We want to sell dental labs an open desktop 3D scanner, the kind with a moving stage under cameras and a projector. Labs now check bites by hand on an articulator (the hinged frame that holds both jaws' casts), then scan the casts one by one. Ours should scan the casts where they sit in the articulator, and single casts too. It must see a full arch, 80 x 60 mm. Switching between the two jobs should take no tools and no new calibration.

Articulators weigh up to 1.5 kg, centre of mass up to 100 mm above the feet and 20 mm off centre. They're 200 mm tall, and as they turn they sweep 165 mm across in the lower 75 mm and 210 mm above that. Two feet stand 122 mm apart, the third 87 mm ahead. Labs stick them down with putty, which is fine. Casts have to turn all the way round and tip 50 degrees either way on the articulator, 75 degrees when single. Benches are crowded: 300 wide, 460 deep and 310 high, with the stage level and nothing on it but its holder. Keep it under 5.5 kg, because one person moves it. Rooms reach 30 °C and there's plaster dust everywhere. It runs off a 24 V adapter and is rated at 45 W, and one USB 3.0 lead goes to the PC.

We'll build 1,500 a year and it has to cost us under 1,300 euros each, assembled. We're a small instrument maker with lathes and three-axis mills; sheet work and plastics go out. There's money for one set of plastics tools, with a moving side core in only one of them, and none for metal casting tools. Assembly is two people at a bench with a hand press.

## Design

## What the articulator asks of the stage

The load is 1.5 kg, or 14.7 N. Three numbers follow.

- **Tipping off the stage.** At 55 degrees, a little past the target, it pulls its holder over with 14.7 N x 0.108 m x sin 55 = 1.3 N m, with 8 mm of putty and plate under the feet.
- **Turning.** Tilted, with its mass 20 mm off centre, it resists the turntable with 14.7 x 0.02 x sin 55 = 0.24 N m.
- **Tilting.** This depends on where the tilt axis lies. If the axis passes 40 mm above the articulator's feet, the mass is 60 mm above it, and the stage needs 14.7 x (0.06 sin 55 + 0.02 cos 55) = 0.9 N m.

An axis that high also passes near a single cast on a riser, so the cast stays in view as it tips.

## Where the cameras can stand

A 12 mm lens on a 1/2 inch sensor (6.4 x 4.8 mm) sees 4.8 / 12 x 245 = 98 mm across its short side at 245 mm. That covers the arch, so the lenses stand 245 mm from the turntable's axis.

| Layout | At the brief's limits | Result |
|---|---|---|
| Head straight above | casts at 180 + 245 distance + 58 head = about 480 high | over 310 |
| Post on each side | 210 sweep + 2 x 43 posts + 2 x 6 gaps = 308 wide | over 300 |
| One tower on the left, head behind and looking forward | 269 wide, 275 high | chosen |

The tower carries the stage on an arm and the head on a spine that climbs backward at 14 degrees. The front and right stay open for loading. Its face is 111 mm from the turntable's axis, which leaves 6 mm beside the widest articulator.

## Two heights of view without a lift

An articulator's casts sit higher than a single cast on its riser. A motorised lift for the stage would need a third drive and slide, which the cost aim doesn't favour. Tilting the head by 5 degrees moves its aim on the turntable's axis from 179 to 153 mm above the bench. The lower point is where the stage's two axes cross.

The head turns on a 10 mm shoulder screw. Three disc springs press two needle thrust bearings together with 740 N. They stay seated up to 740 N x 8.5 mm / 2 = 3.1 N m; a 0.9 kg head 123 mm to the side gives 1.1.

A lever on the hub ends in a 12.73 mm hole round a 4 mm pin, 100 mm from the pivot. The pin is both stops. Dust of 0.01 mm there shifts the view by about 0.03 mm at the stage. A knob clamps the lever at 85 mm: 500 N x 0.15 x 2 faces x 85 mm gives over 12 N m. Each stop keeps its own stored calibration. Before each job the cameras check the stage against both, and a head that is clamped elsewhere isn't scanned with.

## The two driven axes

| | Swing | Turntable |
|---|---|---|
| Needed | 0.9 N m | 0.24 N m |
| Motor alone | 0.6 N m | 0.16 N m |
| Belt, teeth | 20 to 90 | 20 to 60 |
| Holding | 2.7 N m, taken as 2.5 | 0.48 N m |
| Moving | 1.9 N m | 0.4 N m |
| Bearings | two 6904, 22 apart | two 6804, 14 apart |

Neither motor is enough when coupled directly. Belts add the ratio with little backlash, and slots at the motors tension them. Each axis counts steps from a slotted optical switch, because encoders would cost more.

The stage and load, about 2.5 kg, hang 104 mm from the front swing bearing. That is 2.6 N m, or about 120 N at the rear bearing and 145 N at the front, which is small for a 6904, with its static rating of about 3.7 kN. A wave spring sets the preload of each pair while the second bearing's retaining compound cures, so no spacers are matched.

The swing runs 85 degrees each way, and its flag meets padded pins at 87. The arm's lowest corner swings √(90² + 36²) = 97 mm below an axis that is 153 high, so it clears the flat of the base, 51 high, by 5. The arm's back corner clears the curve at the tower by about 1, from which the covers' moulding tolerances and the arm's sag have yet to be subtracted.

## Holding the articulator

A plate for the three feet drops over three 4 mm keys, is drawn down by three magnet pairs of 18 N and is locked by two knurled screws, turned by hand. Magnets alone would be too little for a load that can fall: on a 66 mm platter the plate would tip about the rim at 54 N x 32.5 mm, just over 1.7 N m, against 1.3 needed, and a pull of about 14 N at a corner would lift it.

The platter is 96 mm across, so that the screws stand 43 mm out, where fingers reach them beside the articulator's frame. Even without the magnets, the plate could only tip about its rear edge, 39 mm from the screws, and 1.3 N m loads each with 1.3 / 0.039 / 2 = 17 N. Magnets and keys share one pitch, so the plate clings only where it is seated. It seats in three places, and the screws go in at one.

## Frame, covers and what the tools allow

The covers carry no optics. Base plate, upright and spine are an aluminium frame, dowelled and bolted. Its steady sag is calibrated out. With no casting tools, the frame is cut from plate.

The head hangs far behind the four feet under the base. On those alone, an estimated 18 to 22 N down on its rear edge would tip the empty scanner. Two 10 x 16 mm bars, bolted to the base plate, therefore reach back through slots in the tub and carry rubber feet under that edge, 0.35 mm clear of the bench. The weakest place at the rear is now the tower's outer corner, where by estimate it takes 51 N x 60 mm / 42 mm = 73 N.

The covers are moulded; 1,500 a year repays plain tools. Base and tower draw at right angles, so a seam parts them. Sloping walls let the base's vents, socket opening and leg slots draw straight. The light pipe's hole is drilled in a jig. The single side core goes to the air outlets in the head's back wall.

| Pieces | Material | Process |
|---|---|---|
| Covers, bezel, base band and tower trim, ten in all | ABS | injection moulding |
| Head trim | ABS sheet | laser |
| Base plate, articulator plate | 6061 | laser, then drilled or milled |
| Upright, spine, rear legs, arm plate, deck, optical bench | 6061 | milled |
| Housings, spacers, cap, hub, platter | 6061 | turned, holes after |
| Swing shaft, spindle | 303 stainless | turned, flat milled |
| Ring nut | brass | turned |
| Flags | 304 stainless | laser; the swing's bore milled |
| Socket panel, cable guard | galvanised steel | laser; panel bent |
| Arm lid | 5052 | laser, bent |
| Tilt lever | spring steel | laser, stop hole ground |
| Tilt bush; light pipe | acetal; polycarbonate | turned |
| Heat sink | 6063 | sawn extrusion |
| Main board | FR4 | four layers |

Bought: motors, belts, pulleys, bearings, cameras, lenses, projector with its controller, fan, USB hub, switches, magnets and fasteners.

## Heat and dust

A 30 mm fan draws room air through the head's floor, inside a collar that ends 0.3 mm short of it, and blows it up past the projector's heat sink. At an estimated 1.1 l/s, air and covers take about 1.6 W/K, so 15.6 W warm the head's air by 10 K.

The platter's skirt laps a collar on the arm by 1.4 mm to keep plaster out. The swing's ball bearings are shielded.

## Leads

The head's three leads climb the upright, lie in a channel in the spine and enter beside the pivot. The turntable's two leads twist inside the hollow swing shaft (14 mm bore), clamped at both ends. No wire enters the platter. A USB hub joins both cameras and the main board's controller to one USB socket.

## Building and servicing

Frame first, then boards, hub and tower panel. The arm is built aside and its shaft goes through the first swing bearing; spacers, spring, second bearing, flag, pulley and nut follow from behind. The optics are focused on their bench, bolted to the hub and enclosed. Leads are laid while base and tower are open. To reach the boards later, take the tub off and draw the base's top out under the arm.

## Check against the brief

| Target | Verdict |
|---|---|
| 300 x 460 x 310 mm | met: 269 wide, 275 high, 400 deep as drawn, or 419 with the holder turning |
| Under 5.5 kg | 5.25 kg as drawn, which leaves 0.25 kg for the swing's brake and the riser; to be weighed with them |
| 1.5 kg articulator | drives met by calculation: swing 1.9 N m against 0.9, turntable 0.4 against 0.24; holder met: locked by two screws, at 17 N each; holding the stage when power fails: missed, for want of a brake |
| Full turn; 50 and 75 degrees | met for the axes: endless; 55 (set in the controller), where the widest articulator clears the base by 153 - 40 cos 55 - 82.5 sin 55 - 51 = 11 mm, and its plate, which lies lower, by about 7; and 85, though single casts wait for their riser |
| 80 x 60 mm arch | met for the cameras: 98 mm on the short side; the projector's field is to be tested |
| Switching without tools or calibration | no tools: met for the head and the articulator, by a knob, two stops and two hand screws, but missed for single casts until their riser is designed; no new calibration: to be tested |
| 24 V, 45 W | a scan takes about 1.5 A, 36 W; peaks of 1.9 A would be 46 W, just over the rating, so the controller trims the motors' current, and some speed, to keep the total under 45 / 24 = 1.87 A, which must also hold the swing's brake open; to be tested with the heaviest articulator |
| One USB 3.0 lead | met |
| 30 °C room | head air about 40 °C, cameras near 51 °C, while such cameras are commonly rated to 50 °C at the case: missed by this estimate; more air past them or a better heat path into the bench has to be worked out, then tested |
| Plaster dust | shields and narrow gaps only, and the head's fan draws unfiltered air; it needs an inlet filter, whose effect on the airflow must be calculated; to be tested |
| 1,300 euros | not costed, and the brake and riser below add to it; two motors, no encoders, and metal cut from stock serve it |
| One side core, no casting tools | met |
| Two people, hand press | open: pressing forces and assembly time aren't worked out yet, and the threaded inserts also need a heated tip |

Weak spots, of which I accept only the last, and the putty if it passes its trial; the others must be mended before release:

- With no brake, a loaded stage that is tilted when power fails may sink to its stop. An articulator with the full 210 mm sweep can then just touch the base. The swing needs a brake that closes without power and holds 0.9 / 4.5 = 0.2 N m at the motor. Which brake, its place among the leads behind the motor and its current have to be worked out.
- Single casts need a riser that fits the platter's keys and screws, lifts a cast to where the stage's axes cross and grips it at 75 degrees. Its height and its grip have to be worked out.
- Putty alone holds the articulator to its plate, which the brief accepts but which must be tried at 55 degrees.
- By estimate the cameras get slightly too warm, and the head's fan has no inlet filter. Cooling and filter have to be worked out together, because a filter slows the air.
- Nothing senses the head's position but the cameras' check before each job.

The model that follows has no brake, riser, inlet filter or better camera cooling. Before tools are ordered, these, the rear legs and the plate's screws must be tried with the heaviest articulator and with none, and the scanner's peak current and weight taken again, and its cost worked out.

design.py (build123d, millimetres) builds the pieces and their assembly, and ends with product, the parts list, where each made piece names the folder of its shop programs. Its other words: bodies: what moves as one, the first standing still; joins: how the copies of a body hold; joints: a tree, each at 0 in the pose drawn; after: joints that move first; holds_by: the pair that keeps a setting, or hand, or load; stops: copies that meet at the end of a range; couples: gears, screws, belts and cables; cables: drawn only; order: each copy with the way it comes from, and how far; show: about six seconds of the product at work; comes_out: pulls right out; in_place: wound, tied or threaded where it sits; yearly: how many are made in a year; spec: the ratings, loads, sizes and flows of such a product; drives: what moves each axis; tools: tool points with their payload. Part 1 of 4:

FILE: design.py
"""Open desktop dental scanner: a swing arm and a turntable under a tilting stereo head, with an articulator on the stage."""

import functools
import math

from build123d import *


# ---------------------------------------------------------------- standard sizes
WALL = 2.5
DRAFT = 1
PITCH = {2: 0.4, 2.5: 0.45, 3: 0.5, 4: 0.7, 5: 0.8, 6: 1, 8: 1.25}
CLEARANCE = {2: 2.4, 2.5: 2.9, 3: 3.4, 4: 4.5, 5: 5.5}
SUNK_HEAD = 2.24  # ISO 10642: head over thread diameter
DOWEL, DOWEL_LENGTH, DOWEL_FIT = 4, 12, 0.03
DOWEL_TIGHT, DOWEL_FREE, DOWEL_DEPTH = DOWEL - DOWEL_FIT, DOWEL + DOWEL_FIT, DOWEL_LENGTH / 2 + 1
DOWEL_PAIR = (DOWEL_FREE, 4.2)  # against holes from a jig: the first locates, the second takes up the error in pitch
BEARING_FIT, BEARING_SLIP, JOURNAL_SLIP = 0.02, 0.03, 0.01  # the fixed bearing's seat is N7; the sprung one slides, and so do the journals
GLUE_LINE = 0.15
INSERT_D, INSERT_LENGTH = 4, 4
LEAD_IN = 0.5
MOTOR, MOTOR_BOLTS, MOTOR_PILOT, MOTOR_SHAFT = 42, 31, 22, 5  # NEMA 17
SWING_ADJUST, TABLE_ADJUST = 3, 1.5  # each way, to tension a belt
BELT_PITCH, BELT_LINE, BELT_BACK = 2, 0.254, 0.7  # 2GT
PINION_TEETH = 20
POST_D, POST_BORE, POST_CUP, BOSS_D = 14, 10, 1.5, 8  # screw posts and bosses of the covers
COVER_GAP = 0.25

# ---------------------------------------------------------------- base and tower: one bent slab
# Each level of the slab: x in the tower, z in the base, radius of the bend between.
FACE = (-111, 51, 10)
UNDER = (FACE[0] - WALL, FACE[1] - WALL, FACE[2] + WALL)
WAIST = (-143, 32, 28)
BACK = (-154, 3, 20)
FLOOR = (BACK[0] + WALL, BACK[1] + WALL, BACK[2] - WALL)
SEAM_Z, SEAM_GAP, BEND_X, BEND_LEAN = 61, 0.2, -92, 2.5
TOWER_FOOT = SEAM_Z + SEAM_GAP  # base and tower draw from their moulds at right angles, so a seam parts them
FACE_INSET, BAND_INSET, BACK_INSET = 8, 7, 12
BAND_WALL, TUB_WALL, SHELL_WALL = 2.6, 2.8, 3.6  # measured in the plane of the outline, not square to the slope
BASE_FRONT, BASE_REAR, BASE_RIGHT = -46, 191, 113
BASE_PLAN = [(BEND_X, BASE_FRONT, 0), (0, BASE_FRONT, 200), (BASE_RIGHT, -21, 34), (BASE_RIGHT, BASE_REAR, 18), (BEND_X, BASE_REAR, 0)]
BASE_POSTS = [(-75, -14), (46, -2), (82, 130), (-75, 158)]
POST_TOP = 37
LUGS = [(0, -90), (1, -90), (2, 0), (3, 90)]  # post, and the way from it to the band
FEET, FOOT_D, FOOT_H = [(-116, -10), (74, 16), (80, 166), (-116, 166)], 20, 5.5
VENT_X, VENT_PITCH, VENTS = 18, 4.5, 7
LIGHT_Y, LIGHT_Z, LIGHT_D = 96, 21, 3
TUB_SLOPE = math.degrees(math.atan2(BACK_INSET, WAIST[1] - BACK[1]))
LIGHT = Location((BASE_RIGHT - (WAIST[1] - LIGHT_Z) * math.tan(math.radians(TUB_SLOPE)), LIGHT_Y, LIGHT_Z), (0, 90 + TUB_SLOPE, 0))

PIVOT_Y, PIVOT_Z, SPINE_SLOPE, SPINE_HALF = 283, 231, 14, 37


def polar(radius, angle, centre=(0, 0)):
    return (centre[0] + radius * math.cos(math.radians(angle)), centre[1] + radius * math.sin(math.radians(angle)))


def on_spine(along, across):
    """(y, z) of a place on the spine, measured from the head's pivot."""
    return polar(across, SPINE_SLOPE + 90, polar(along, SPINE_SLOPE, (PIVOT_Y, PIVOT_Z)))


def circle_of(radius, count, start=0, centre=(0, 0)):
    return [polar(radius, start + 360 * k / count, centre) for k in range(count)]


def corners_of(width, height, centre=(0, 0)):
    return [(centre[0] + a * width / 2, centre[1] + b * height / 2) for a, b in ((-1, -1), (1, -1), (1, 1), (-1, 1))]


TOWER_SIDE = [
    (BASE_REAR, TOWER_FOOT, 0),
    (BASE_REAR, 82, 30),  # the back edge
    (*on_spine(-168, -SPINE_HALF), 26),
    (*on_spine(48, -SPINE_HALF), 24),
    (*on_spine(58, SPINE_HALF - 3), 16),
    (*on_spine(20, SPINE_HALF), 70),
    (*on_spine(-349, SPINE_HALF), 56),
    (BASE_FRONT, TOWER_FOOT, 0),
]
STRAP_Z, STRAP_W = 82, 16
SPINE_SCREWS = [(-120, 15.5), (29, 0)]
UPRIGHT_SCREWS = [(-12, STRAP_Z), (152, STRAP_Z), (76, 143)]
TOWER_SCREWS = UPRIGHT_SCREWS + [on_spine(*p) for p in SPINE_SCREWS]

# ---------------------------------------------------------------- frame
PLATE_Z, PLATE_T = 8, 6.35
PLATE_TOP = PLATE_Z + PLATE_T
PILLARS, PILLAR_H = [(-24, 66), (40, 114)], 30  # they carry the base cover where its ribs cross
LEG_X, LEG_W, LEG_H, LEG_FROM, LEG_TO = (-112, 67), 10, 16, 128, 334  # bars that reach back under the head's rear edge
LEG_BOLT_Y, LEG_FOOT_Y, LEG_FOOT_H = (134, 146), 324, 14  # these feet just clear the bench, and meet it when the scanner is pushed
LEG_BOLTS, LEG_FEET = [(x, y) for x in LEG_X for y in LEG_BOLT_Y], [(x, LEG_FOOT_Y) for x in LEG_X]
FRAME_BACK, FRAME_T = -132, 12
FRAME_FACE = FRAME_BACK + FRAME_T
FOOT_BOLTS, FOOT_DOWELS = [-14, 28, 112, 154], [7, 133]
SPINE_W, SPINE_FROM, SPINE_TO, LAP_TO = 44, -235, 36, -178
LAP_BOLTS, LAP_DOWELS = corners_of(38, 26, (-206, 0)), [(-216, 0), (-196, 0)]
CHANNEL_FROM, BAY_FROM, SPINE_WINDOW_FROM, CHANNEL_TO, CHANNEL_DEPTH = -170, -73, -52, -21, 6
BAY_LOW, CHANNEL_LOW, CHANNEL_HIGH = -12, -2, 11.5  # the channel passes above the head's lock, and widens to a bay for its cable clamp
CHANNEL_END = [(CHANNEL_TO, BAY_LOW, 6), (CHANNEL_TO, CHANNEL_HIGH, 6)]
CHANNEL = [(CHANNEL_FROM, CHANNEL_LOW, 6), (BAY_FROM, CHANNEL_LOW, 3), (BAY_FROM, BAY_LOW, 5.5), *CHANNEL_END, (CHANNEL_FROM, CHANNEL_HIGH, 6)]
SPINE_WINDOW = [(SPINE_WINDOW_FROM, BAY_LOW, 6), *CHANNEL_END, (SPINE_WINDOW_FROM, CHANNEL_HIGH, 6)]
SPINE_CLAMP = (-65, -5.5)

# ---------------------------------------------------------------- swing axis
AXIS_Z = 153
SWING_RANGE, OVERRUN = 85, 2  # each way, and from there to the stops
SWING_BEARING = (20, 37, 9)  # 6904
SWING_SPAN = 22
SWING_TEETH, SWING_BELT, SWING_BELT_W, SWING_MOTOR_L, SWING_MOTOR_Z = 90, 400, 9, 48, 27
SPACER_GAP, SPACER_RELIEF, WAVE_FITTED = 0.1, 0.5, 2
LIP = 1.5
SWING_NOSE, SWING_HOUSING_D, SWING_FLANGE_D, SWING_FLANGE_T, SWING_BOLT_R = -98, 44, 60, 3.5, 26
SWING_SEAT = SWING_NOSE - LIP
SWING_END = SWING_SEAT - SWING_SPAN - SWING_BEARING[2]
RING_T, RING_D = 2, 23.5
SWING_FLAG_T, SWING_FLAG_R, SWING_PULLEY_W = 1.52, 40, 10
SHAFT_FACE, SHAFT_FLANGE_D, SHAFT_BORE, SHAFT_BOLT_R, SHAFT_END, SHAFT_FLAT = -94.5, 33, 14, 13.5, SWING_END - 13, 9
NUT_D, NUT_T, NUT_PIN_D, NUT_PIN_DEPTH, NUT_PINS = 32, 4, 2.5, 2.5, circle_of(13, 4, 45)
STOP_R, PAD_D = 33, 6
FLAG_WAY, FLAG_SECTOR = SPINE_SLOPE - 90, 90  # the flag shades the fork on one whole side of upright, so the way home is always known
SWING_FLAG_FIT, TABLE_FLAG_FIT = 0.03, 0.15  # all round their shafts; the swing's flag is its stop too, so its bore is milled
FLAG_SLOT = (13, 4)  # its side is the flat of that bore, and its round ends clear the shaft's edges
FLAG_HOLES = [polar(25, side * 28) for side in (-1, 1)]  # two screws hold the swing's flag while it is milled


def belt_centres(length, teeth):
    """Centre distance of a belt of that length on the pinion and a wheel."""
    straight = length - (teeth + PINION_TEETH) * BELT_PITCH / 2
    return (straight + math.sqrt(straight**2 - 2 * ((teeth - PINION_TEETH) * BELT_PITCH / math.pi) ** 2)) / 4


SWING_CENTRES = belt_centres(SWING_BELT, SWING_TEETH)
SWING_MOTOR_Y = math.sqrt(SWING_CENTRES**2 - (AXIS_Z - SWING_MOTOR_Z) ** 2)
BELT_WAY = math.degrees(math.atan2(SWING_MOTOR_Z - AXIS_Z, SWING_MOTOR_Y))
STOP_AT = FLAG_SECTOR / 2 + SWING_RANGE + OVERRUN + math.degrees(math.asin(PAD_D / 2 / STOP_R))
STOP_PINS = [polar(STOP_R, FLAG_WAY + side * STOP_AT, (0, AXIS_Z)) for side in (1, -1)]
FORK_GAP, FORK_EAR, FORK_EARS = 1, 2.3, 12  # flag's tip to the fork's throat; screws behind the throat, and apart
FORK_WAY = FLAG_WAY - FLAG_SECTOR / 2
SWING_FORK = Location(polar(SWING_FLAG_R + FORK_GAP, FORK_WAY, (0, AXIS_Z)), FORK_WAY)
TONGUE_HALF, TONGUE_Z = 25, 7
UPRIGHT_SIDE = [
    (-23, PLATE_TOP, 0),
    (SWING_MOTOR_Y - TONGUE_HALF, PLATE_TOP, 3.5),
    (SWING_MOTOR_Y - TONGUE_HALF, TONGUE_Z, 3),
    (SWING_MOTOR_Y + TONGUE_HALF, TONGUE_Z, 3),
    (SWING_MOTOR_Y + TONGUE_HALF, PLATE_TOP, 3.5),
    (164, PLATE_TOP, 0),
    (164, 90, 12),
    (104, 140, 16),
    (*on_spine(LAP_TO, -SPINE_W / 2), 0),
    (*on_spine(LAP_TO, SPINE_W / 2), 0),
    (*on_spine(-336, SPINE_W / 2), 24),
    (-27, SEAM_Z, 60),
]
UPRIGHT_WINDOWS = [[(66, 58, 8), (140, 58, 8), (140, 84, 8), (88, 128, 8), (54, 128, 8)], [(0, 34, 8), (36, 34, 8), (44, 62, 8), (30, 96, 8), (0, 96, 8)]]
TOWER_CLAMP = (108, 44)
CLAMP_REACH, CLAMP_TAB, CLAMP_WALL = 10, 1, 0.8  # from a cable clamp's screw to its eye; its tab and its band
HARNESS_EYE, LEAD_EYE = (11, 3.4), (4.8, 2.8)  # each a little under its leads, so that it grips
GUARD_W, GUARD_TO, GUARD_T, GUARD_SPACER, GUARD_HOLE = 30, 54, 1.52, 13, 14
GUARD_FACE = FRAME_BACK - GUARD_SPACER
GUARD_BACK = GUARD_FACE - GUARD_T
GUARD_SCREWS = [(48, AXIS_Z + side * CLAMP_REACH) for side in (-1, 1)]

# ---------------------------------------------------------------- arm and turntable
ARM_BOTTOM, ARM_TOP, ARM_FACE, ARM_BACK, ARM_HALF, DRUM_R = 63, 98, -86, -109, 28, 36
ARM_WALL, ARM_COVE, ARM_CHAMFER, DRUM_EDGE = 2, 10, 4.5, 3
ARM_DRAFT = 0.6
ARM_SEAM_Z, ARM_STEP = 112, 0.3  # the seam round the arm, just above its cove, is a step in one cover
COLLAR_D, COLLAR_H = 44, 2
ARM_BOSSES = [(-31, -19), (-31, 19)]
ARM_PLATE_FACE, ARM_PLATE_T, ARM_PLATE_W = -89.5, 7, 43
ARM_SLOT_W, ARM_SLOT_Z = 8, 86
LID_T = 1.21
DECK_Z, DECK_TOP, DECK_WEB, DECK_HALF, DECK_R = ARM_BOTTOM + LID_T, 78, 73.5, 24.5, 33
DECK_JOINT_Z, DECK_BOLTS, DECK_DOWELS = 71, [-8, 8], [-16.5, 16.5]
LID_SCREW = (-84.5, 0)
TABLE_BEARING = (20, 32, 7)  # 6804
TABLE_SPAN = 14
TABLE_TEETH, TABLE_BELT, TABLE_BELT_W, TABLE_MOTOR_L, TABLE_MOTOR_Z = 60, 200, 6, 20, 75.5
TABLE_CENTRES = belt_centres(TABLE_BELT, TABLE_TEETH)
TABLE_END, TABLE_HOUSING_D, TABLE_FLANGE_D, TABLE_FLANGE_T, TABLE_BOLT_R = DECK_WEB + LIP, 38, 54, 4, 23
TABLE_SEAT = TABLE_END + TABLE_SPAN + TABLE_BEARING[2]
TABLE_FLAG_T, TABLE_FLAG_R, TABLE_PULLEY_W = 0.76, 25, 7
TABLE_PULLEY_Z = TABLE_END - RING_T - TABLE_FLAG_T
CAP_D, CAP_T, CAP_SUNK = 26, 2.5, 2.3
SPINDLE_TOP, SPINDLE_HEAD_D, SPINDLE_BOLT_R = 102, 27, 7
PLATTER_D, PLATTER_Z, PLATTER_TOP, SKIRT_D, SKIRT_BORE, SKIRT_Z = 96, 100.5, 105, 58, 46, 98.6
MAGNET_R, KEY_R, MAGNET_D, MAGNET_T, KEY_LENGTH, KEY_PROUD = 23.5, 26, 15, 2, 8, 1.8
MAGNET_SUNK = 0.1  # below each face, so that the magnets never strike each other
TRAY_T = 3.04
TRAY_PLAN = [(-84, -39, 13), (84, -39, 13), (36, 78, 20), (-36, 78, 20)]
TABLE_ANGLE = 25
MAGNETS, KEYS = circle_of(MAGNET_R, 3, 90), circle_of(KEY_R, 3, 30)  # one pitch for both: the magnets meet only where the keys drop in
PLATE_SCREWS, PLATE_SCREW_L = circle_of(43, 2), 8  # M4, turned by hand beside the articulator's frame

# ---------------------------------------------------------------- head, about its pivot: y toward its back
HEAD_TILT, TILT_RANGE = 8, 5
OPTICS_DIP = 3  # of the bench within its covers: the lowered head looks at the crossing of the stage's axes
AIM = Rot(OPTICS_DIP, 0, 0)
HEAD_LEFT, HEAD_RIGHT, HEAD_HALF = -109, 115, 49
HEAD_MIDDLE = (HEAD_LEFT + HEAD_RIGHT) / 2
HEAD_PLAN = [(HEAD_LEFT, -HEAD_HALF, 7), (HEAD_RIGHT, -HEAD_HALF, 22), (HEAD_RIGHT, HEAD_HALF, 18), (HEAD_LEFT, HEAD_HALF, 7)]
HEAD_BOTTOM, HEAD_CHINE, HEAD_RIM, HEAD_SHOULDER, HEAD_TOP = -29, -24, 18, 25, 29
CHINE_INSET, BOTTOM_INSET, SHOULDER_INSET, TOP_INSET = 0.8, 5.5, 4.5, 12
TRIM_SIZE, TRIM_AT, TRIM_T, TRIM_SUNK = (162, 32), (HEAD_MIDDLE, 19), 1, 0.8
WINDOW_HALF, WINDOW_SILL, BEZEL_WALL = 64, -22.5, 2
HEAD_POSTS, HEAD_POST_TOP = [(-78, -37), (92, -32), (92, 36), (-90, 36)], HEAD_RIM
BLISTER, BLISTER_H = (50, 20, 5, (-36, -31)), 2
LENS_X, LENS_Y, LENS_Z, TOE_IN = 40, -38.5, 3, 9
LENS_D, LENS_L, CAMERA = 14, 20, 29
LENS_THREAD, LENS_PITCH, LENS_SUNK, LOCK_D, LOCK_T = 12, 0.5, 5, 16, 2  # S-mount and its lock ring
CAMERAS = [Location((side * LENS_X, LENS_Y, LENS_Z), -side * TOE_IN) for side in (-1, 1)]
CAMERA_BOLTS = [(0, LENS_L + 5.5), (0, LENS_L + 23.5)]
POCKET_HALF, POCKET_Y, PROJECTOR_LENS_D = 22, -25, 18
SEAT_DEPTH, BENCH_T = 0.5, 6  # all inside the head
SEAT_Z = LENS_Z - CAMERA / 2
BENCH_TOP = SEAT_Z + SEAT_DEPTH
BENCH_Z = BENCH_TOP - BENCH_T
BENCH_PLAN = [(-103, -21, 4), (102, -21, 4), (102, 25, 4), (62, 25, 6), (48, 44, 6), (-48, 44, 6), (-62, 25, 6), (-103, 25, 4)]
BENCH_SCREWS = [(-70, -12), (-70, 16), (84, -12), (84, 16)]
HUB_BOLTS, HUB_DOWELS = [(-97, -8), (-97, 8), (-84, 0)], [(-84, -8), (-84, 8)]
PROJECTOR_W, PROJECTOR_FROM, PROJECTOR_TO, PROJECTOR_H = 44, -14, 20, 28
PROJECTOR_NOSE, PROJECTOR_BOLTS = POCKET_Y + BEZEL_WALL + 1, corners_of(32, 18, (0, 1))
SINK_W, SINK_D, SINK_H, SINK_BASE, FIN, FINS, THERMAL_PAD = 40, 20, 26, 4, 1.2, 11, 0.5
SINK_PITCH = (SINK_W - FIN) / (FINS - 1)
FAN, FAN_T, FAN_Y, FAN_BOLTS, FAN_WAY = 30, 7, 27.5, 24, 27
DUCT_WALL, DUCT_GAP = 1.5, 0.3  # the collar from the inlet up to the fan, which it doesn't touch
INLET_W, INLET_PITCH, INLETS = 4, 5.5, 5  # in the floor, inside the collar
OUTLET, OUTLET_PITCH, OUTLETS, OUTLET_X, OUTLET_Z = (20, 2.5), 5, 9, 62, 2  # in the back wall, a group toward each end
DRIVER_AT, DRIVER_SIZE, DRIVER_BOLTS = (84, 2), (32, 42), (24, 20)
HARNESS_Y = -28

# ---------------------------------------------------------------- head's pivot: preloaded thrust bearings, and a long lever with two hard stops and a clamp
TILT_HUB_D, TILT_HUB_TO, HUB_FLANGE_D, HUB_FLANGE_TO, PIN_D, PIN_L = 34, -78, 42, HEAD_LEFT - 1, 10, 30
BUSH_D, BUSH_L = 14, 7.5
THRUST_D, THRUST_T, THRUST_RACE, THRUST_SEAT = 24, 4, 1, 24.5  # AXK 1024 between two AS 1024
LEVER_T, LEVER_L, LEVER_TAPER, LEVER_TIP = 1.52, 111, -48, 2  # a blade: stiff about the pivot, soft along it, so that the clamp doesn't tip the hub
LEVER_WINDOW = (22, 23, 5, (-32, 2.5))  # for the harness
LEVER_BOLTS, LEVER_THREAD, LEVER_DOWELS, LEVER_DOWEL_L = circle_of(17.5, 4, 45), 5.3, circle_of(16.5, 2, 90), 6
LEVER_RELIEF, LEVER_HEAD_ROOM = 0.5, 8  # in the spine: the blade bears only near its clamp, and its screws' heads run free
TILT_HUB_FROM = FRAME_FACE + LEVER_T
WASHER_T, SPRINGS, SPRING_T, SPRING_FITTED = 2, 3, 0.8, 0.95  # disc springs DIN 2093 B20 in series, 1.35 high when free: 740 N
MID_TILT = HEAD_TILT + OPTICS_DIP - SPINE_SLOPE + TILT_RANGE / 2  # of the hub on the spine, half way between the stops
TILT_STOP_R, TILT_STOP_WAY, TILT_STOP_PROUD = 100, 185, 2.5
TILT_STOP = polar(TILT_STOP_R, TILT_STOP_WAY)
TILT_STOP_HOLE = round(DOWEL + TILT_STOP_R * math.radians(TILT_RANGE), 2)
TILT_LOCK_R, TILT_LOCK_WAY, LOCK_SLOT = 85, 188, (6.5, 15.5, 2.5)
TILT_LOCK = Location(polar(TILT_LOCK_R, TILT_LOCK_WAY), TILT_LOCK_WAY)
LEVER_STOP, LEVER_LOCK = polar(TILT_STOP_R, TILT_STOP_WAY - MID_TILT), Rot(0, 0, -MID_TILT) * TILT_LOCK
LOCK_BOLT, LOCK_BOLT_L, LOCK_THREAD, LOCK_NECK, LOCK_HEAD, KNOB_WASHER = 5, 25, 16, 3.5, 3, (5.3, 10, 1)  # DIN 603, ISO 7089
KNOB_D, KNOB_T, KNOB_NECK, KNOB_H = 20, 5, 10, 11.5  # DIN 466
KNOB_TURN, KNOB_OFF = 180, 14 * 360  # to free the head, and to come off
WELL, WELL_FLOOR, WELL_SLOT = (58, 32, 15), FRAME_BACK - 0.5 - WALL, (20, 11.5)  # in the tower's shell, for finger and thumb; the knob lies below its rim

# ---------------------------------------------------------------- electrics
BOARD_T, BOARD_SPACER = 1.6, 3
MAIN_AT, MAIN_SIZE, MAIN_BOLTS = (38, 66), (114, 80), (92, 72)
SOCKETS = {"supply": (22, 32), "head": (-4, 33), "usb": (-28, 33), "table motor": (-51, 21), "table fork": (-51, 7), "swing fork": (-51, -7), "swing motor": (-51, -21)}
USB_AT, USB_SIZE, USB_BOLTS = (-37, 150), (56, 44), (48, 26)
PANEL_FROM, PANEL_TO, PANEL_Y, PANEL_T, PANEL_FOOT, PANEL_TOP, PANEL_LIP = -54, 58, 174.5, 1.52, 160, 39, 184
PANEL_SCREWS = [(-44, 165), (53, 165)]
PORT_FROM, PORT_TO, PORT_SILL, PORT_TOP = -50, 52, 10, 36
SOCKET_Z, JACK_X, SWITCH_X = 25, 14, 38

# ---------------------------------------------------------------- the articulator on the stage: x across it, y toward its incisors
TRAY_TOP = PLATTER_TOP + TRAY_T
PUTTY_TOP, BOW_Z, BOW_TOP, POST_Y, POST_T, CONDYLE_Z = 113, 121, 134, -27, 12, 244
STANDS = [(-61, -25), (61, -25), (0, 62)]
CAST_Y, INCISAL_Y = 15, 64
CAST_LEVELS = (141, 152, 156, 169, 189, 200, 211, 229, 240, 252)  # faces between mounting plate, plaster, wax, bases and casts
CONDYLE_TILTS, CONDYLE_SCREW = {-1: 0, 1: 35}, (63, 10)  # each guide's setting; its rear screw, out from the middle and above the hinge
BRIDGE_HALF, BRIDGE_Y, BRIDGE_Z, BRIDGE_TOP = 33, -28, 231, 277
POST_SEAM_Z, BOW_CREASE_Z, BOW_GROOVE = 193, 127, 0.8


# ================================================================ shapes that many pieces share
UP = (Align.CENTER, Align.CENTER, Align.MIN)
DOWN = (Align.CENTER, Align.CENTER, Align.MAX)


def outline(corners, inset=0, open_end=False):
    """A face through corners (x, y, radius), counter-clockwise, drawn in by inset; an open end, the closing edge, stays."""
    count, points = len(corners), [Vector(*c[:2]) for c in corners]
    ways = [(points[(k + 1) % count] - points[k]).normalized() for k in range(count)]
    shifts = [inset] * (count - 1) + [0 if open_end else inset]
    runs = []
    for k in range(count):
        a, b = ways[k - 1], ways[k]
        turn = a.cross(b).Z
        corner = points[k] + (b * shifts[k - 1] - a * shifts[k]) / turn
        if not corners[k][2]:
            runs.append([corner])
            continue
        radius = max(corners[k][2] - math.copysign(1, turn) * inset, 1)
        half = math.acos(a.dot(b)) / 2
        middle = corner + (b - a).normalized() * radius * (1 / math.cos(half) - 1)
        runs.append([corner - a * radius * math.tan(half), middle, corner + b * radius * math.tan(half)])
    edges = []
    for run, following in zip(runs, runs[1:] + runs[:1]):
        if len(run) == 3:
            edges.append(Edge.make_three_point_arc(*run))
        edges.append(Edge.make_line(run[-1], following[0]))
    return Face(Wire(edges))


def flared(corners, *steps, open_end=False):
    """A solid through one outline at each (height, inset)."""
    return Solid.make_loft([outline(corners, inset, open_end).outer_wire().moved(Pos(0, 0, z)) for z, inset in steps], ruled=True)


def block(x0, x1, y0, y1, z0, z1):
    return Solid.make_box(x1 - x0, y1 - y0, z1 - z0, Plane((x0, y0, z0)))


def at_height(z, points):
    return [(*p[:2], z) for p in points]


def placed(place, points):
    """Points (x, y) as they lie once moved by place."""
    return [tuple((place * Pos(*p)).position)[:2] for p in points]


def peg(d, height, mode=Mode.ADD):
    """A drafted round from its root of diameter d; a negative height hangs down."""
    tip = d / 2 - abs(height) * math.tan(math.radians(DRAFT))
    radii, align = ((d / 2, tip), UP) if height > 0 else ((tip, d / 2), DOWN)
    Cone(*radii, abs(height), align=align, mode=mode)


def screw_posts(points, outside, top, cup=0):
    """Hollow posts that rise from a shell's outer face; a screw's head bears inside the tip, and a cup on it centres a cover's boss."""
    with Locations(*at_height(outside + 1, points)):
        peg(POST_D, top + cup - outside - 1)
    if cup:
        with Locations(*at_height(top, points)):
            Cone(BOSS_D / 2, BOSS_D / 2 + LEAD_IN, cup, align=UP, mode=Mode.SUBTRACT)
    with Locations(*at_height(outside, points)):
        peg(POST_BORE, top - outside - WALL, Mode.SUBTRACT)
    with Locations(*at_height(top, points)):
        Hole(CLEARANCE[3] / 2, WALL + 1)


def insert_bosses(points, root, tip):
    """Bosses that hang from a cover, cored for an M3 insert."""
    with Locations(*at_height(root + 0.5, points)):
        peg(BOSS_D, tip - root - 0.5)
    with Locations(*at_height(tip, points)):
        Cylinder(INSERT_D / 2, INSERT_LENGTH, align=UP, mode=Mode.SUBTRACT)
        peg(INSERT_D - 0.2, root - tip - 0.5, Mode.SUBTRACT)


def drill_depth(d, thread):
    return thread + 3 * PITCH[d]


def tapped(d, thread):
    """A blind thread, with the tap drill's hole beyond it."""
    Cylinder(d / 2, thread, align=DOWN, mode=Mode.SUBTRACT)
    Cylinder(round(d - PITCH[d], 1) / 2, drill_depth(d, thread), align=DOWN, mode=Mode.SUBTRACT)


def sunk(d, depth):
    """A clearance hole for a countersunk screw."""
    Cylinder(CLEARANCE[d] / 2, depth, align=DOWN, mode=Mode.SUBTRACT)
    Cone(d / 2, SUNK_HEAD * d / 2, (SUNK_HEAD - 1) * d / 2, align=DOWN, mode=Mode.SUBTRACT)


def turned(*profile):
    """A solid of revolution about z through (radius, z)."""
    with BuildSketch(Plane.XZ) as section:
        Polygon(*profile, align=None)
    revolve(section.sketch, Axis.Z)


def tube(bore, outside, z0, z1, edge=0):
    """The profile of a ring, with its outer edges broken."""
    rim = [(outside / 2 - edge, z0), (outside / 2, z0 + edge), (outside / 2, z1 - edge), (outside / 2 - edge, z1)] if edge else [(outside / 2, z0), (outside / 2, z1)]
    return [(bore / 2, z0), *rim, (bore / 2, z1)]


def raised(face, z0, z1, mode=Mode.ADD):
    extrude(face.moved(Pos(0, 0, z0)), z1 - z0, dir=(0, 0, 1), mode=mode)


def rectangle(width, height, radius, centre=(0, 0)):
    return outline([(*p, radius) for p in corners_of(width, height, centre)])


def slot(centre, travel, width):
    """A slot along x."""
    with BuildSketch() as shape:
        with Locations(centre):
            SlotCenterToCenter(travel, width)
    return shape.face()


# ================================================================ covers of the base
def bend_section(level, y, inner, right=BEND_X):
    """What lies on the inner or the outer side of a level, where the base bends up into the tower."""
    x, z, radius = level
    curve = [(x, SEAM_Z, 0), (x + (SEAM_Z - z) * math.tan(math.radians(BEND_LEAN)), z, radius), (right, z, 0)]
    closing = [(right, SEAM_Z, 0)] if inner else [(right, -20, 0), (BACK[0] - 20, -20, 0), (BACK[0] - 20, SEAM_Z, 0)]
    return Plane.XZ.offset(-y) * outline(curve + closing)


def beside_level(level, inner):
    """All on one side of a level, below the seam."""
    return Solid.extrude(bend_section(level, BASE_FRONT - 40, inner, BASE_RIGHT + 40), (0, BASE_REAR - BASE_FRONT + 80, 0))


@functools.cache
def base_layer(upper, upper_inset, lower, lower_inset):
    """The base between two levels, with its bend up to the seam."""
    flat = flared(BASE_PLAN, (lower[1], lower_inset), (upper[1], upper_inset), open_end=True)
    inner = upper_inset < lower_inset
    wide, narrow = sorted([(upper_inset, upper), (lower_inset, lower)])
    stations = [(wide[1], BASE_FRONT + wide[0]), (narrow[1], BASE_FRONT + narrow[0]), (narrow[1], BASE_REAR - narrow[0]), (wide[1], BASE_REAR - wide[0])]
    bend = Solid.make_loft([bend_section(level, y, inner).outer_wire() for level, y in stations], ruled=True)
    return (flat + (bend - beside_level(wide[1], inner))).solid()


def tub_room(wall):
    return base_layer(WAIST, wall, FLOOR, wall + BACK_INSET * (WAIST[1] - FLOOR[1]) / (WAIST[1] - BACK[1]))


def band_room(wall):
    return base_layer(UNDER, BAND_INSET + wall, WAIST, wall)


def port():
    """The opening for the sockets, widest at the waist."""
    side = [(PORT_FROM + 1, PORT_SILL, 3), (PORT_TO - 1, PORT_SILL, 3), (PORT_TO, WAIST[1], 0), (PORT_TO - 0.5, PORT_TOP, 2), (PORT_FROM + 0.5, PORT_TOP, 2), (PORT_FROM, WAIST[1], 0)]
    return Solid.extrude(Plane.XZ.offset(-PANEL_Y) * outline(side), (0, 30, 0))


def leg_slots():
    """Slots for the rear legs, open at the waist, so that the tub rises past them."""
    half, sill, top = LEG_W / 2 + 0.5, PLATE_TOP - 0.5, WAIST[1] + 1
    sides = [[(x - half, sill, 1), (x + half, sill, 1), (x + half + 0.3, top, 0), (x - half - 0.3, top, 0)] for x in LEG_X]
    return [Solid.extrude(Plane.XZ.offset(-PANEL_Y) * outline(side), (0, 30, 0)) for side in sides]


def vents():
    return [flared([(*p, 0) for p in corners_of(2, 7, (VENT_X + k * VENT_PITCH, BASE_FRONT + 10 + k))], (BACK[1] + 8, 0.25), (WAIST[1], 0)) for k in range(VENTS)]


def make_base_tub(drilled=True):
    with BuildPart() as tub:
        add(base_layer(WAIST, 0, BACK, BACK_INSET))
        add(tub_room(TUB_WALL), mode=Mode.SUBTRACT)
        screw_posts(BASE_POSTS, BACK[1], POST_TOP, POST_CUP)
        with Locations(*at_height(BACK[1] + 1, FEET)):  # seats of the base plate, hollow for the feet
            peg(FOOT_D + 2 * WALL, PLATE_Z - BACK[1] - 1)
        with Locations(*at_height(BACK[1], FEET)):
            peg(FOOT_D + 0.4, PLATE_Z - WALL - BACK[1], Mode.SUBTRACT)
        with Locations(*at_height(PLATE_Z, FEET)):
            Hole(CLEARANCE[4] / 2, WALL + 1)
        with Locations(*at_height(FLOOR[1], PANEL_SCREWS)):
            Hole(3.5, WALL)
        add([port(), *leg_slots(), *vents()], mode=Mode.SUBTRACT)
        if drilled:
            with Locations(LIGHT):
                Cylinder(LIGHT_D / 2, 4 * WALL, mode=Mode.SUBTRACT)
    return tub.part


def lugs():
    with BuildPart() as tabs:
        with BuildSketch(Plane.XY.offset(UNDER[1])):
            for post, way in LUGS:
                with Locations(polar(20, way, BASE_POSTS[post])):
                    SlotCenterToCenter(40, STRAP_W, rotation=way)
            with Locations(*BASE_POSTS):
                Circle(BOSS_D / 2 + COVER_GAP, mode=Mode.SUBTRACT)
        extrude(amount=-2)
        add(band_room(BAND_WALL / 2), mode=Mode.INTERSECT)
    return tabs.part


def make_base_band():
    with BuildPart() as band:
        add(band_room(0))
        add([band_room(BAND_WALL), port()], mode=Mode.SUBTRACT)
        add(lugs())
    return band.part


def make_base_cover():
    with BuildPart() as cover:
        add(base_layer(FACE, FACE_INSET, UNDER, BAND_INSET))
        insert_bosses(BASE_POSTS, UNDER[1], POST_TOP)
        for width, depth, centre in [(165, 1.5, (12, y)) for y in (24, *(p[1] for p in PILLARS))] + [(1.5, 150, (x, 84)) for x in (-60, *(p[0] for p in PILLARS))]:  # ribs
            add(flared([(*p, 0) for p in corners_of(width, depth, centre)], (PLATE_TOP + PILLAR_H, 0.1), (UNDER[1], 0)))
    return cover.part


# ================================================================ covers of the tower: drawn lying, with the product's y, z, x as their x, y, z
def tower_layer(*steps):
    return flared(TOWER_SIDE, *steps, open_end=True)


def trim_room(wall):
    return tower_layer((WAIST[0], wall), (UNDER[0], BAND_INSET + wall))


def shell_room(wall):
    return tower_layer((FLOOR[0], wall + BACK_INSET * (WAIST[0] - FLOOR[0]) / (WAIST[0] - BACK[0])), (WAIST[0], wall))


def knob_well(wall):
    """The hollow round the head's lock knob, grown by wall."""
    length, width, radius = WELL
    return SPINE * flared([(*p, radius) for p in corners_of(length, width, tuple(TILT_LOCK.position))], (BACK[0] - 1, -wall), (WELL_FLOOR + wall, 0.6 - wall))


def make_tower_shell():
    with BuildPart() as shell:
        add([tower_layer((BACK[0], BACK_INSET), (WAIST[0], 0)), split(knob_well(WALL), Plane.XY.offset(WAIST[0]), mode=Mode.PRIVATE)])
        add([shell_room(SHELL_WALL) - knob_well(WALL), knob_well(0)], mode=Mode.SUBTRACT)
        with BuildSketch(Plane.XY.offset(WELL_FLOOR)):
            with Locations(SPINE * TILT_LOCK):
                SlotOverall(*WELL_SLOT, rotation=90)
        extrude(amount=WALL, mode=Mode.SUBTRACT)
        screw_posts(TOWER_SCREWS, BACK[0], FRAME_BACK)
    return shell.part


def straps():
    with BuildPart() as ties:
        with BuildSketch(Plane.XY.offset(UNDER[0])):
            with Locations(((BASE_FRONT + BASE_REAR) / 2, STRAP_Z)):
                Rectangle(300, STRAP_W)
            with Locations(*TOWER_SCREWS[-2:]):
                Rectangle(STRAP_W, 4 * SPINE_HALF, rotation=SPINE_SLOPE)
            with Locations(*TOWER_SCREWS):
                Circle(BOSS_D / 2 + COVER_GAP, mode=Mode.SUBTRACT)
            with Locations((PIVOT_Y, PIVOT_Z)):
                Circle(HUB_FLANGE_D / 2 + 1, mode=Mode.SUBTRACT)
        extrude(amount=-2)
        add(trim_room(BAND_WALL / 2), mode=Mode.INTERSECT)
    return ties.part


def make_tower_trim():
    with BuildPart() as trim:
        add(trim_room(0))
        add(trim_room(BAND_WALL), mode=Mode.SUBTRACT)
        add(straps())
    return trim.part


def make_tower_panel():
    with BuildPart() as panel:
        add(tower_layer((UNDER[0], BAND_INSET), (FACE[0], FACE_INSET)))
        insert_bosses(TOWER_SCREWS, UNDER[0], FRAME_FACE)
        with BuildSketch(Plane.XY.offset(UNDER[0])):
            with Locations((0, AXIS_Z)):
                Circle(SWING_HOUSING_D / 2 + 0.5)
            with Locations(Location((PIVOT_Y, PIVOT_Z), HEAD_TILT + TILT_RANGE / 2)):
                Circle(HUB_FLANGE_D / 2 + 1)
                with Locations((HARNESS_Y / 2, 0)):
                    SlotCenterToCenter(-HARNESS_Y, 18)
        extrude(amount=WALL, mode=Mode.SUBTRACT)
        with BuildSketch(Plane.XY.offset(UNDER[0])):  # a rib that keeps the lock bolt in its lever while the knob is slack or off
            with Locations(SPINE * TILT_LOCK):
                SlotOverall(LOCK_SLOT[1], 0.6 * WALL, rotation=90)
        extrude(amount=TILT_HUB_FROM + LOCK_HEAD + COVER_GAP - UNDER[0])
    return panel.part


# ================================================================ cover of the arm
@functools.cache
def arm_body(inset):
    """The arm's outer shape, or with an inset the room inside it, which is open below and behind."""
    lean, over = math.tan(math.radians(ARM_DRAFT)), 1 if inset else 0
    bottom, top, peak, face = ARM_BOTTOM - over, ARM_TOP - inset, AXIS_Z + ARM_HALF + 5, ARM_FACE - inset
    half = ARM_HALF - inset + over * lean
    crown = (half - (AXIS_Z - bottom) * lean) * math.cos(math.radians(ARM_DRAFT))
    back = ARM_BACK - 3 * over
    side = [(back - (peak - bottom) * lean / 2, bottom, 0), (0, bottom, 0), (0, top, 0), (face, top, ARM_COVE + inset), (face - (peak - top) * lean, peak, 0), (back + (peak - bottom) * lean / 2, peak, 0)]
    with BuildPart() as drum:
        with Locations((0, 0, bottom)):
            peg(2 * (DRUM_R - inset), top - bottom)
        fillet(drum.edges().sort_by(Axis.Z)[-1], DRUM_EDGE - inset)
    with BuildPart() as arm:
        with BuildSketch(Plane.YZ):
            with BuildLine():
                right, left = polar(crown, ARM_DRAFT, (0, AXIS_Z)), polar(crown, 180 - ARM_DRAFT, (0, AXIS_Z))
                Polyline(left, (-half, bottom), (half, bottom), right)
                ThreePointArc(right, (0, AXIS_Z + crown), left)
            make_face()
        extrude(amount=2 * ARM_BACK)
        extrude(Plane.XZ * outline(side), ARM_HALF + 1, both=True, mode=Mode.INTERSECT)
        rim = [e for e in arm.edges() if e.bounding_box().min.X > face - 3 and e.bounding_box().min.Z > top - 0.1 and not (e.geom_type == GeomType.LINE and e.bounding_box().size.Y > half)]
        chamfer(rim, ARM_CHAMFER - inset * (2 - math.sqrt(2)))
        add(drum.part)
    return arm.part


def make_arm_cover():
    with BuildPart() as cover:
        add(arm_body(0))
        add(arm_body(ARM_WALL), mode=Mode.SUBTRACT)
        add(block(2 * ARM_BACK, 0, -DRUM_R, DRUM_R, ARM_SEAM_Z, 2 * AXIS_Z) - arm_body(ARM_STEP), mode=Mode.SUBTRACT)
        insert_bosses(ARM_BOSSES, ARM_TOP - ARM_WALL, DECK_TOP)
        with Locations((0, 0, ARM_TOP)):  # the collar that the platter's skirt laps
            peg(COLLAR_D, COLLAR_H)
        with Locations((0, 0, ARM_TOP - ARM_WALL)):
            peg(TABLE_HOUSING_D + 1, ARM_WALL + COLLAR_H, Mode.SUBTRACT)
    return cover.part


# ================================================================ covers of the head
def head_room(wall):
    return flared(HEAD_PLAN, (HEAD_BOTTOM + wall, BOTTOM_INSET + 0.4 * wall), (HEAD_CHINE + 0.4 * wall, CHINE_INSET + wall), (HEAD_RIM, wall))


def lid_room(wall):
    return flared(HEAD_PLAN, (HEAD_RIM, 1.1 * wall), (HEAD_SHOULDER - 0.8 * wall, SHOULDER_INSET + 0.6 * wall), (HEAD_TOP - 1.1 * wall, TOP_INSET + 0.1 * wall))


def window(gap=0):
    """The window in the head's face, seen from the front."""
    return outline([(0.7 - WINDOW_HALF, WINDOW_SILL, 2.5), (WINDOW_HALF - 0.7, WINDOW_SILL, 2.5), (WINDOW_HALF, HEAD_RIM, 0), (-WINDOW_HALF, HEAD_RIM, 0)], gap)


def head_notches():
    """The window, and the way out for the tilt hub and the harness."""
    reach = TILT_HUB_D / 2 + 1
    way = outline([(HARNESS_Y - 9, -reach, 8), (reach, -reach, 12), (reach + 0.7, HEAD_RIM + 1, 0), (HARNESS_Y - 9.7, HEAD_RIM + 1, 0)])
    return [Solid.extrude(Plane.XZ.offset(HEAD_HALF + 1) * window(), (0, 8, 0)), Solid.extrude(Plane.YZ.offset(HEAD_LEFT - 1) * way, (8, 0, 0))]


FLANGE_Y, FLANGE_HALF = -HEAD_HALF + WALL + CHINE_INSET, WINDOW_HALF + 4  # the bezel's flange, behind the window


def blister(wall):
    """The shallow swelling under the head's face, or with a wall the hollow in it."""
    width, depth, radius, centre = BLISTER
    return flared([(*p, radius) for p in corners_of(width, depth, centre)], (HEAD_BOTTOM + wall - BLISTER_H, BLISTER_H + 0.4 * wall), (HEAD_BOTTOM + wall, 0.4 * wall))


BENCH_FEET = [(AIM * Pos(*p, BENCH_Z)).position for p in BENCH_SCREWS]


def bench_posts(d, root, below):
    """Drafted rounds from the head's floor, which end on the slope of the bench."""
    with BuildPart() as posts:
        with Locations(*[(p.X, p.Y, root) for p in BENCH_FEET]):
            peg(d, BENCH_TOP - root)
        split(bisect_by=Plane(AIM * Pos(0, 0, BENCH_Z - below)), keep=Keep.BOTTOM)
    return posts.part


FAN_INTAKE = AIM * Pos(0, FAN_Y, BENCH_Z - FAN_T)
INLET_AT = (0, FAN_INTAKE.position.Y)


def fan_collar():
    """It lets the fan draw room air only, and ends on the slope of the fan's face."""
    with BuildPart() as collar:
        with Locations((*INLET_AT, HEAD_BOTTOM + 1)):
            peg(FAN_WAY + 2 * DUCT_WALL, FAN_T + WALL)
        with Locations((*INLET_AT, HEAD_BOTTOM + 1 + FAN_T + WALL)):
            peg(FAN_WAY, -FAN_T - WALL, Mode.SUBTRACT)
        split(bisect_by=Plane(FAN_INTAKE).offset(-DUCT_GAP), keep=Keep.BOTTOM)
    return collar.part


def make_head_shell():
    with BuildPart() as shell:
        add([head_room(0), blister(0)])
        add([head_room(WALL), blister(WALL), *head_notches()], mode=Mode.SUBTRACT)
        screw_posts(HEAD_POSTS, HEAD_BOTTOM, HEAD_POST_TOP, POST_CUP)
        add(bench_posts(POST_D, HEAD_BOTTOM + 1, 0))
        add(bench_posts(POST_BORE, HEAD_BOTTOM, WALL), mode=Mode.SUBTRACT)
        with Locations(*BENCH_FEET):
            Cylinder(CLEARANCE[3] / 2, 3 * WALL, mode=Mode.SUBTRACT)
        for side in (-1, 1):  # ribs that keep the bezel in its window
            add(flared([(*p, 0) for p in corners_of(2, 10, (side * (FLANGE_HALF - 2), FLANGE_Y + BEZEL_WALL + COVER_GAP + 5))], (HEAD_BOTTOM + 1, 0), (-4, 0.25)))
        add(fan_collar())
        with BuildSketch(Plane.XY.offset(HEAD_BOTTOM)):  # air in
            with Locations(INLET_AT):
                with GridLocations(INLET_PITCH, 0, INLETS, 1):
                    Rectangle(INLET_W, FAN_WAY)
                Circle(FAN_WAY / 2 - 0.3, mode=Mode.INTERSECT)
        extrude(amount=WALL, mode=Mode.SUBTRACT)
        with BuildSketch(Plane.XZ.offset(-HEAD_HALF)):  # air out
            with Locations(*[(HEAD_MIDDLE + side * OUTLET_X, OUTLET_Z) for side in (-1, 1)]):
                with GridLocations(OUTLET_PITCH, 0, OUTLETS, 1):
                    SlotOverall(*OUTLET, rotation=90)
        extrude(amount=2 * WALL, mode=Mode.SUBTRACT)
    return shell.part


def head_trim_face(gap=0):
    return rectangle(TRIM_SIZE[0] + 2 * gap, TRIM_SIZE[1] + 2 * gap, 4 + gap, TRIM_AT)


def make_head_lid():
    with BuildPart() as lid:
        add(lid_room(0))
        add(lid_room(WALL), mode=Mode.SUBTRACT)
        with BuildPart(mode=Mode.ADD):
            insert_bosses(HEAD_POSTS, HEAD_TOP - 1.1 * WALL, HEAD_POST_TOP)
            add(lid_room(WALL / 2) + head_room(WALL), mode=Mode.INTERSECT)
        raised(head_trim_face(0.35), HEAD_TOP - TRIM_SUNK, HEAD_TOP, Mode.SUBTRACT)
    return lid.part


def make_head_trim():
    with BuildPart() as trim:
        raised(head_trim_face(), 0, TRIM_T)
    return trim.part


def bezel_recess(wall):
    """The recess before the lenses, grown by wall: two facets square to the cameras, and a deep pocket for the projector."""
    facet = lambda x: LENS_Y - BEZEL_WALL - 1 + (LENS_X - x) * math.tan(math.radians(TOE_IN)) + wall
    half = [(WINDOW_HALF + 5, -HEAD_HALF - 5, 0), (WINDOW_HALF + 5, facet(WINDOW_HALF + 5), 0), (POCKET_HALF + wall, facet(POCKET_HALF + wall), 0), (POCKET_HALF - 2 + wall, POCKET_Y + wall, 0)]
    plan = Solid.extrude(outline(half + [(-x, y, r) for x, y, r in half[::-1]]).moved(Pos(0, 0, -40)), (0, 0, 80))
    mouth = [(*p, 4) for p in corners_of(2 * WINDOW_HALF, HEAD_RIM - WINDOW_SILL, (0, (HEAD_RIM + WINDOW_SILL) / 2))]
    funnel = flared(mouth, (-POCKET_Y - 5, 7.5 - wall), (HEAD_HALF - 3, 4.5 - wall), (HEAD_HALF + 1, 1.5 - wall))
    return plan & (Plane.XZ * funnel)


def make_bezel():
    with BuildPart() as bezel:
        add(bezel_recess(BEZEL_WALL) & block(-99, 99, FLANGE_Y, 0, -99, 99))
        add(Solid.make_loft([(Plane.XZ.offset(-y) * window(gap)).outer_wire() for y, gap in ((-HEAD_HALF + CHINE_INSET / 2, COVER_GAP + 0.1), (FLANGE_Y, COVER_GAP))], ruled=True))
        add(block(-FLANGE_HALF, FLANGE_HALF, FLANGE_Y, FLANGE_Y + BEZEL_WALL, WINDOW_SILL, HEAD_RIM - COVER_GAP))
        add(bezel_recess(0), mode=Mode.SUBTRACT)
        lens_z, projector_z = ((AIM * Pos(0, y, LENS_Z)).position.Z for y in (LENS_Y, PROJECTOR_NOSE))
        with BuildSketch(Plane.XZ):
            with Locations((-LENS_X, lens_z), (LENS_X, lens_z)):
                Circle(LENS_D / 2 + 1)
            with Locations((0, projector_z)):
                Circle(PROJECTOR_LENS_D / 2 + 0.5)
        extrude(amount=HEAD_HALF, mode=Mode.SUBTRACT)
    return bezel.part


LIGHT_PIPE = [(0, -8), (LIGHT_D / 2 - 0.3, -8), (LIGHT_D / 2 - 0.03, -7.4), (LIGHT_D / 2 - 0.03, 0), (2.2, 0), (2.2, 0.4), (1.8, 0.8), (0, 0.8)]


def make_light_pipe():
    with BuildPart() as pipe:
        turned(*LIGHT_PIPE)
    return pipe.part


# ================================================================ frame
MOTOR_NOTCH = (FRAME_FACE + SWING_MOTOR_L, SWING_MOTOR_Y - 30, SWING_MOTOR_Y + 30)
PLATE_PLAN = [
    (FRAME_BACK, -26, 3), (0, -26, 80), (96, -5, 20), (96, 172, 12), (FRAME_BACK, 172, 3),
    (FRAME_BACK, MOTOR_NOTCH[2], 2), (MOTOR_NOTCH[0] + 4, MOTOR_NOTCH[2], 4), (MOTOR_NOTCH[0] + 4, MOTOR_NOTCH[1], 4), (FRAME_BACK, MOTOR_NOTCH[1], 2),
]
FRAME_MIDDLE = FRAME_BACK + FRAME_T / 2
MAIN_HOLES, USB_HOLES = corners_of(*MAIN_BOLTS, MAIN_AT), corners_of(*USB_BOLTS, USB_AT)


def base_plate_face():
    with BuildSketch() as plan:
        add(outline(PLATE_PLAN))
        with Locations(*BASE_POSTS):
            Circle(POST_D / 2 + 0.5, mode=Mode.SUBTRACT)
    return plan.face()


def make_base_plate():
    with BuildPart() as plate:
        raised(base_plate_face(), 0, PLATE_T)
        for points, d in ((FEET, 4), (MAIN_HOLES + USB_HOLES + PANEL_SCREWS + PILLARS, 3), *(([(FRAME_MIDDLE, y)], d) for y, d in zip(FOOT_DOWELS, DOWEL_PAIR))):
            with Locations(*points):
                Hole(d / 2)
        with Locations(*[Location((*p, 0), (180, 0, 0)) for p in [(FRAME_MIDDLE, y) for y in FOOT_BOLTS] + LEG_BOLTS]):
            sunk(5, PLATE_T)
    return plate.part


def make_rear_leg():
    """A bar along y, which lies on the base plate and carries a foot at its far end."""
    with BuildPart() as leg:
        raised(rectangle(LEG_W, LEG_TO - LEG_FROM, 2, (0, (LEG_FROM + LEG_TO) / 2)), 0, LEG_H)
        for ys, d, depth in ((LEG_BOLT_Y, 5, FOOT_THREAD), ([LEG_FOOT_Y], 4, 8.5)):
            with Locations(*[Location((0, y, 0), (180, 0, 0)) for y in ys]):
                tapped(d, depth)
    return leg.part


SPINE = Location((PIVOT_Y, PIVOT_Z), SPINE_SLOPE)
LAP_REBATE = [(SPINE_FROM - 0.3, -SPINE_W / 2 - 0.3, 5), (LAP_TO + 12, -SPINE_W / 2 - 0.3, 0), (LAP_TO + 12, SPINE_W, 0), (SPINE_FROM - 0.3, SPINE_W, 0)]
SWING_BOLTS = circle_of(SWING_BOLT_R, 4, 45)
SWING_MOTOR = (SWING_MOTOR_Y, SWING_MOTOR_Z)

FORK_SCREWS = [(FORK_EAR, -FORK_EARS / 2), (FORK_EAR, FORK_EARS / 2)]
FOOT_THREAD, FORK_THREAD, STOP_LENGTH, STOP_PROUD = 11, 5, 10, 4


def motor_slots(centre, adjust):
    """Slots for a NEMA 17 motor's pilot and screws."""
    return [slot(centre, 2 * adjust, MOTOR_PILOT + 0.2)] + [slot(p, 2 * adjust, CLEARANCE[3]) for p in corners_of(MOTOR_BOLTS, MOTOR_BOLTS, centre)]


def fork_window():
    return SWING_FORK * rectangle(20, 7.4, 3, (2, 0))


def make_upright():
    """Drawn lying, like the tower's covers."""
    with BuildPart() as upright:
        with BuildSketch(Plane.XY.offset(FRAME_BACK)):
            add(outline(UPRIGHT_SIDE))
            add([*map(outline, UPRIGHT_WINDOWS), *motor_slots(SWING_MOTOR, SWING_ADJUST), fork_window()], mode=Mode.SUBTRACT)
        extrude(amount=FRAME_T)
        raised(SPINE * outline(LAP_REBATE), FRAME_MIDDLE, FRAME_FACE, Mode.SUBTRACT)
        with Locations((0, AXIS_Z, FRAME_FACE)):
            Hole(SWING_HOUSING_D / 2)
            with Locations(*SWING_BOLTS):
                Hole(2)
        for points, d in ((placed(SPINE, LAP_BOLTS), 5), (placed(SPINE, LAP_DOWELS) + STOP_PINS, DOWEL_TIGHT), (UPRIGHT_SCREWS, CLEARANCE[3]), ([TOWER_CLAMP, *GUARD_SCREWS], 3)):
            with Locations(*at_height(FRAME_FACE, points)):
                Hole(d / 2)
        with Locations(*[Location((*p, FRAME_BACK), (180, 0, 0)) for p in placed(SWING_FORK, FORK_SCREWS)]):
            tapped(2, FORK_THREAD)
        with Locations(*[Location((y, PLATE_TOP, FRAME_MIDDLE), (90, 0, 0)) for y in FOOT_BOLTS]):
            tapped(5, FOOT_THREAD)
        with Locations(*[Location((y, PLATE_TOP, FRAME_MIDDLE), (90, 0, 0)) for y in FOOT_DOWELS]):
            Cylinder(DOWEL_TIGHT / 2, DOWEL_DEPTH, align=DOWN, mode=Mode.SUBTRACT)
    return upright.part


SPINE_PLAN = [(SPINE_FROM, -SPINE_W / 2, 6), (SPINE_TO, -SPINE_W / 2, 16), (SPINE_TO, SPINE_W / 2, 20), (SPINE_FROM, SPINE_W / 2, 3)]
SPINE_REBATE = [(SPINE_FROM - 10, -SPINE_W / 2 - 10, 0), (LAP_TO + 0.3, -SPINE_W / 2 - 10, 0), (LAP_TO + 0.3, SPINE_W / 2 + 10, 0), (SPINE_FROM - 10, SPINE_W / 2 + 10, 0)]
SPINE_RELIEF = [(x, side * (SPINE_W / 2 + 6), 0) for x, side in ((BAY_FROM, -1), (HUB_FLANGE_D / 2 + 2, -1), (HUB_FLANGE_D / 2 + 2, 1), (BAY_FROM, 1))]
LEVER_HEADS = placed(Rot(0, 0, MID_TILT), LEVER_BOLTS)


def lock_slot():
    """It is longer than the lock bolt's travel, so that only the stop pin ends the tilt."""
    return TILT_LOCK * rectangle(*LOCK_SLOT)


def make_spine():
    """Along x from the pivot; z = 0 is its inner face. The harness lies in its outer face, under the tower's shell."""
    with BuildPart() as spine:
        raised(outline(SPINE_PLAN), -FRAME_T, 0)
        raised(outline(CHANNEL), -FRAME_T, CHANNEL_DEPTH - FRAME_T, Mode.SUBTRACT)
        raised(outline(SPINE_WINDOW), -FRAME_T, 0, Mode.SUBTRACT)
        raised(lock_slot(), -FRAME_T, 0, Mode.SUBTRACT)
        raised(outline(SPINE_RELIEF), -LEVER_RELIEF, 0, Mode.SUBTRACT)
        raised(outline(SPINE_REBATE), -FRAME_T, -FRAME_T / 2, Mode.SUBTRACT)
        with Locations(*LAP_BOLTS):
            sunk(5, FRAME_T)
        CounterBoreHole(BUSH_D / 2, THRUST_SEAT / 2, THRUST_T)
        for points, d in ((LEVER_HEADS, LEVER_HEAD_ROOM), ([TILT_STOP], DOWEL_TIGHT), (LAP_DOWELS, DOWEL_FREE), (SPINE_SCREWS, CLEARANCE[3]), ([SPINE_CLAMP], 3)):
            with Locations(*points):
                Hole(d / 2)
    return spine.part


def guard_face():
    with BuildSketch() as plan:
        half = GUARD_W / 2
        add(outline([(0, AXIS_Z - half, 0), (GUARD_TO, AXIS_Z - half, 4), (GUARD_TO, AXIS_Z + half, 4), (0, AXIS_Z + half, 0)]))
        with Locations((0, AXIS_Z)):
            Circle(half)
            Circle(GUARD_HOLE / 2, mode=Mode.SUBTRACT)
        with Locations(*GUARD_SCREWS):
            Circle(CLEARANCE[3] / 2, mode=Mode.SUBTRACT)
    return plan.face()


def make_cable_guard():
    """It stands still between the turntable's leads and the swing's pulley, nut and belt."""
    with BuildPart() as guard:
        raised(guard_face(), 0, GUARD_T)
    return guard.part


def make_socket_panel():
    """Drawn in place: a foot under the base plate, the face, and a lip that closes the port above."""
    with BuildPart() as panel:
        with BuildSketch(Plane.YZ.offset(PANEL_FROM)):
            add(outline(bent([(PANEL_FOOT, PLATE_Z), (PANEL_Y, PLATE_Z), (PANEL_Y, PANEL_TOP), (PANEL_LIP, PANEL_TOP)], -PANEL_T)))
        extrude(amount=PANEL_TO - PANEL_FROM)
        with BuildSketch(Plane.XZ.offset(-PANEL_Y)):
            add([rectangle(*c) for c in PANEL_CUTS])
            with Locations((JACK_X, SOCKET_Z)):
                Circle(JACK_HOLE / 2)
        extrude(amount=-PANEL_T, mode=Mode.SUBTRACT)
        with Locations(*at_height(PLATE_Z, PANEL_SCREWS)):
            Hole(CLEARANCE[3] / 2, PANEL_T)
    return panel.part


JACK_HOLE = 8.2
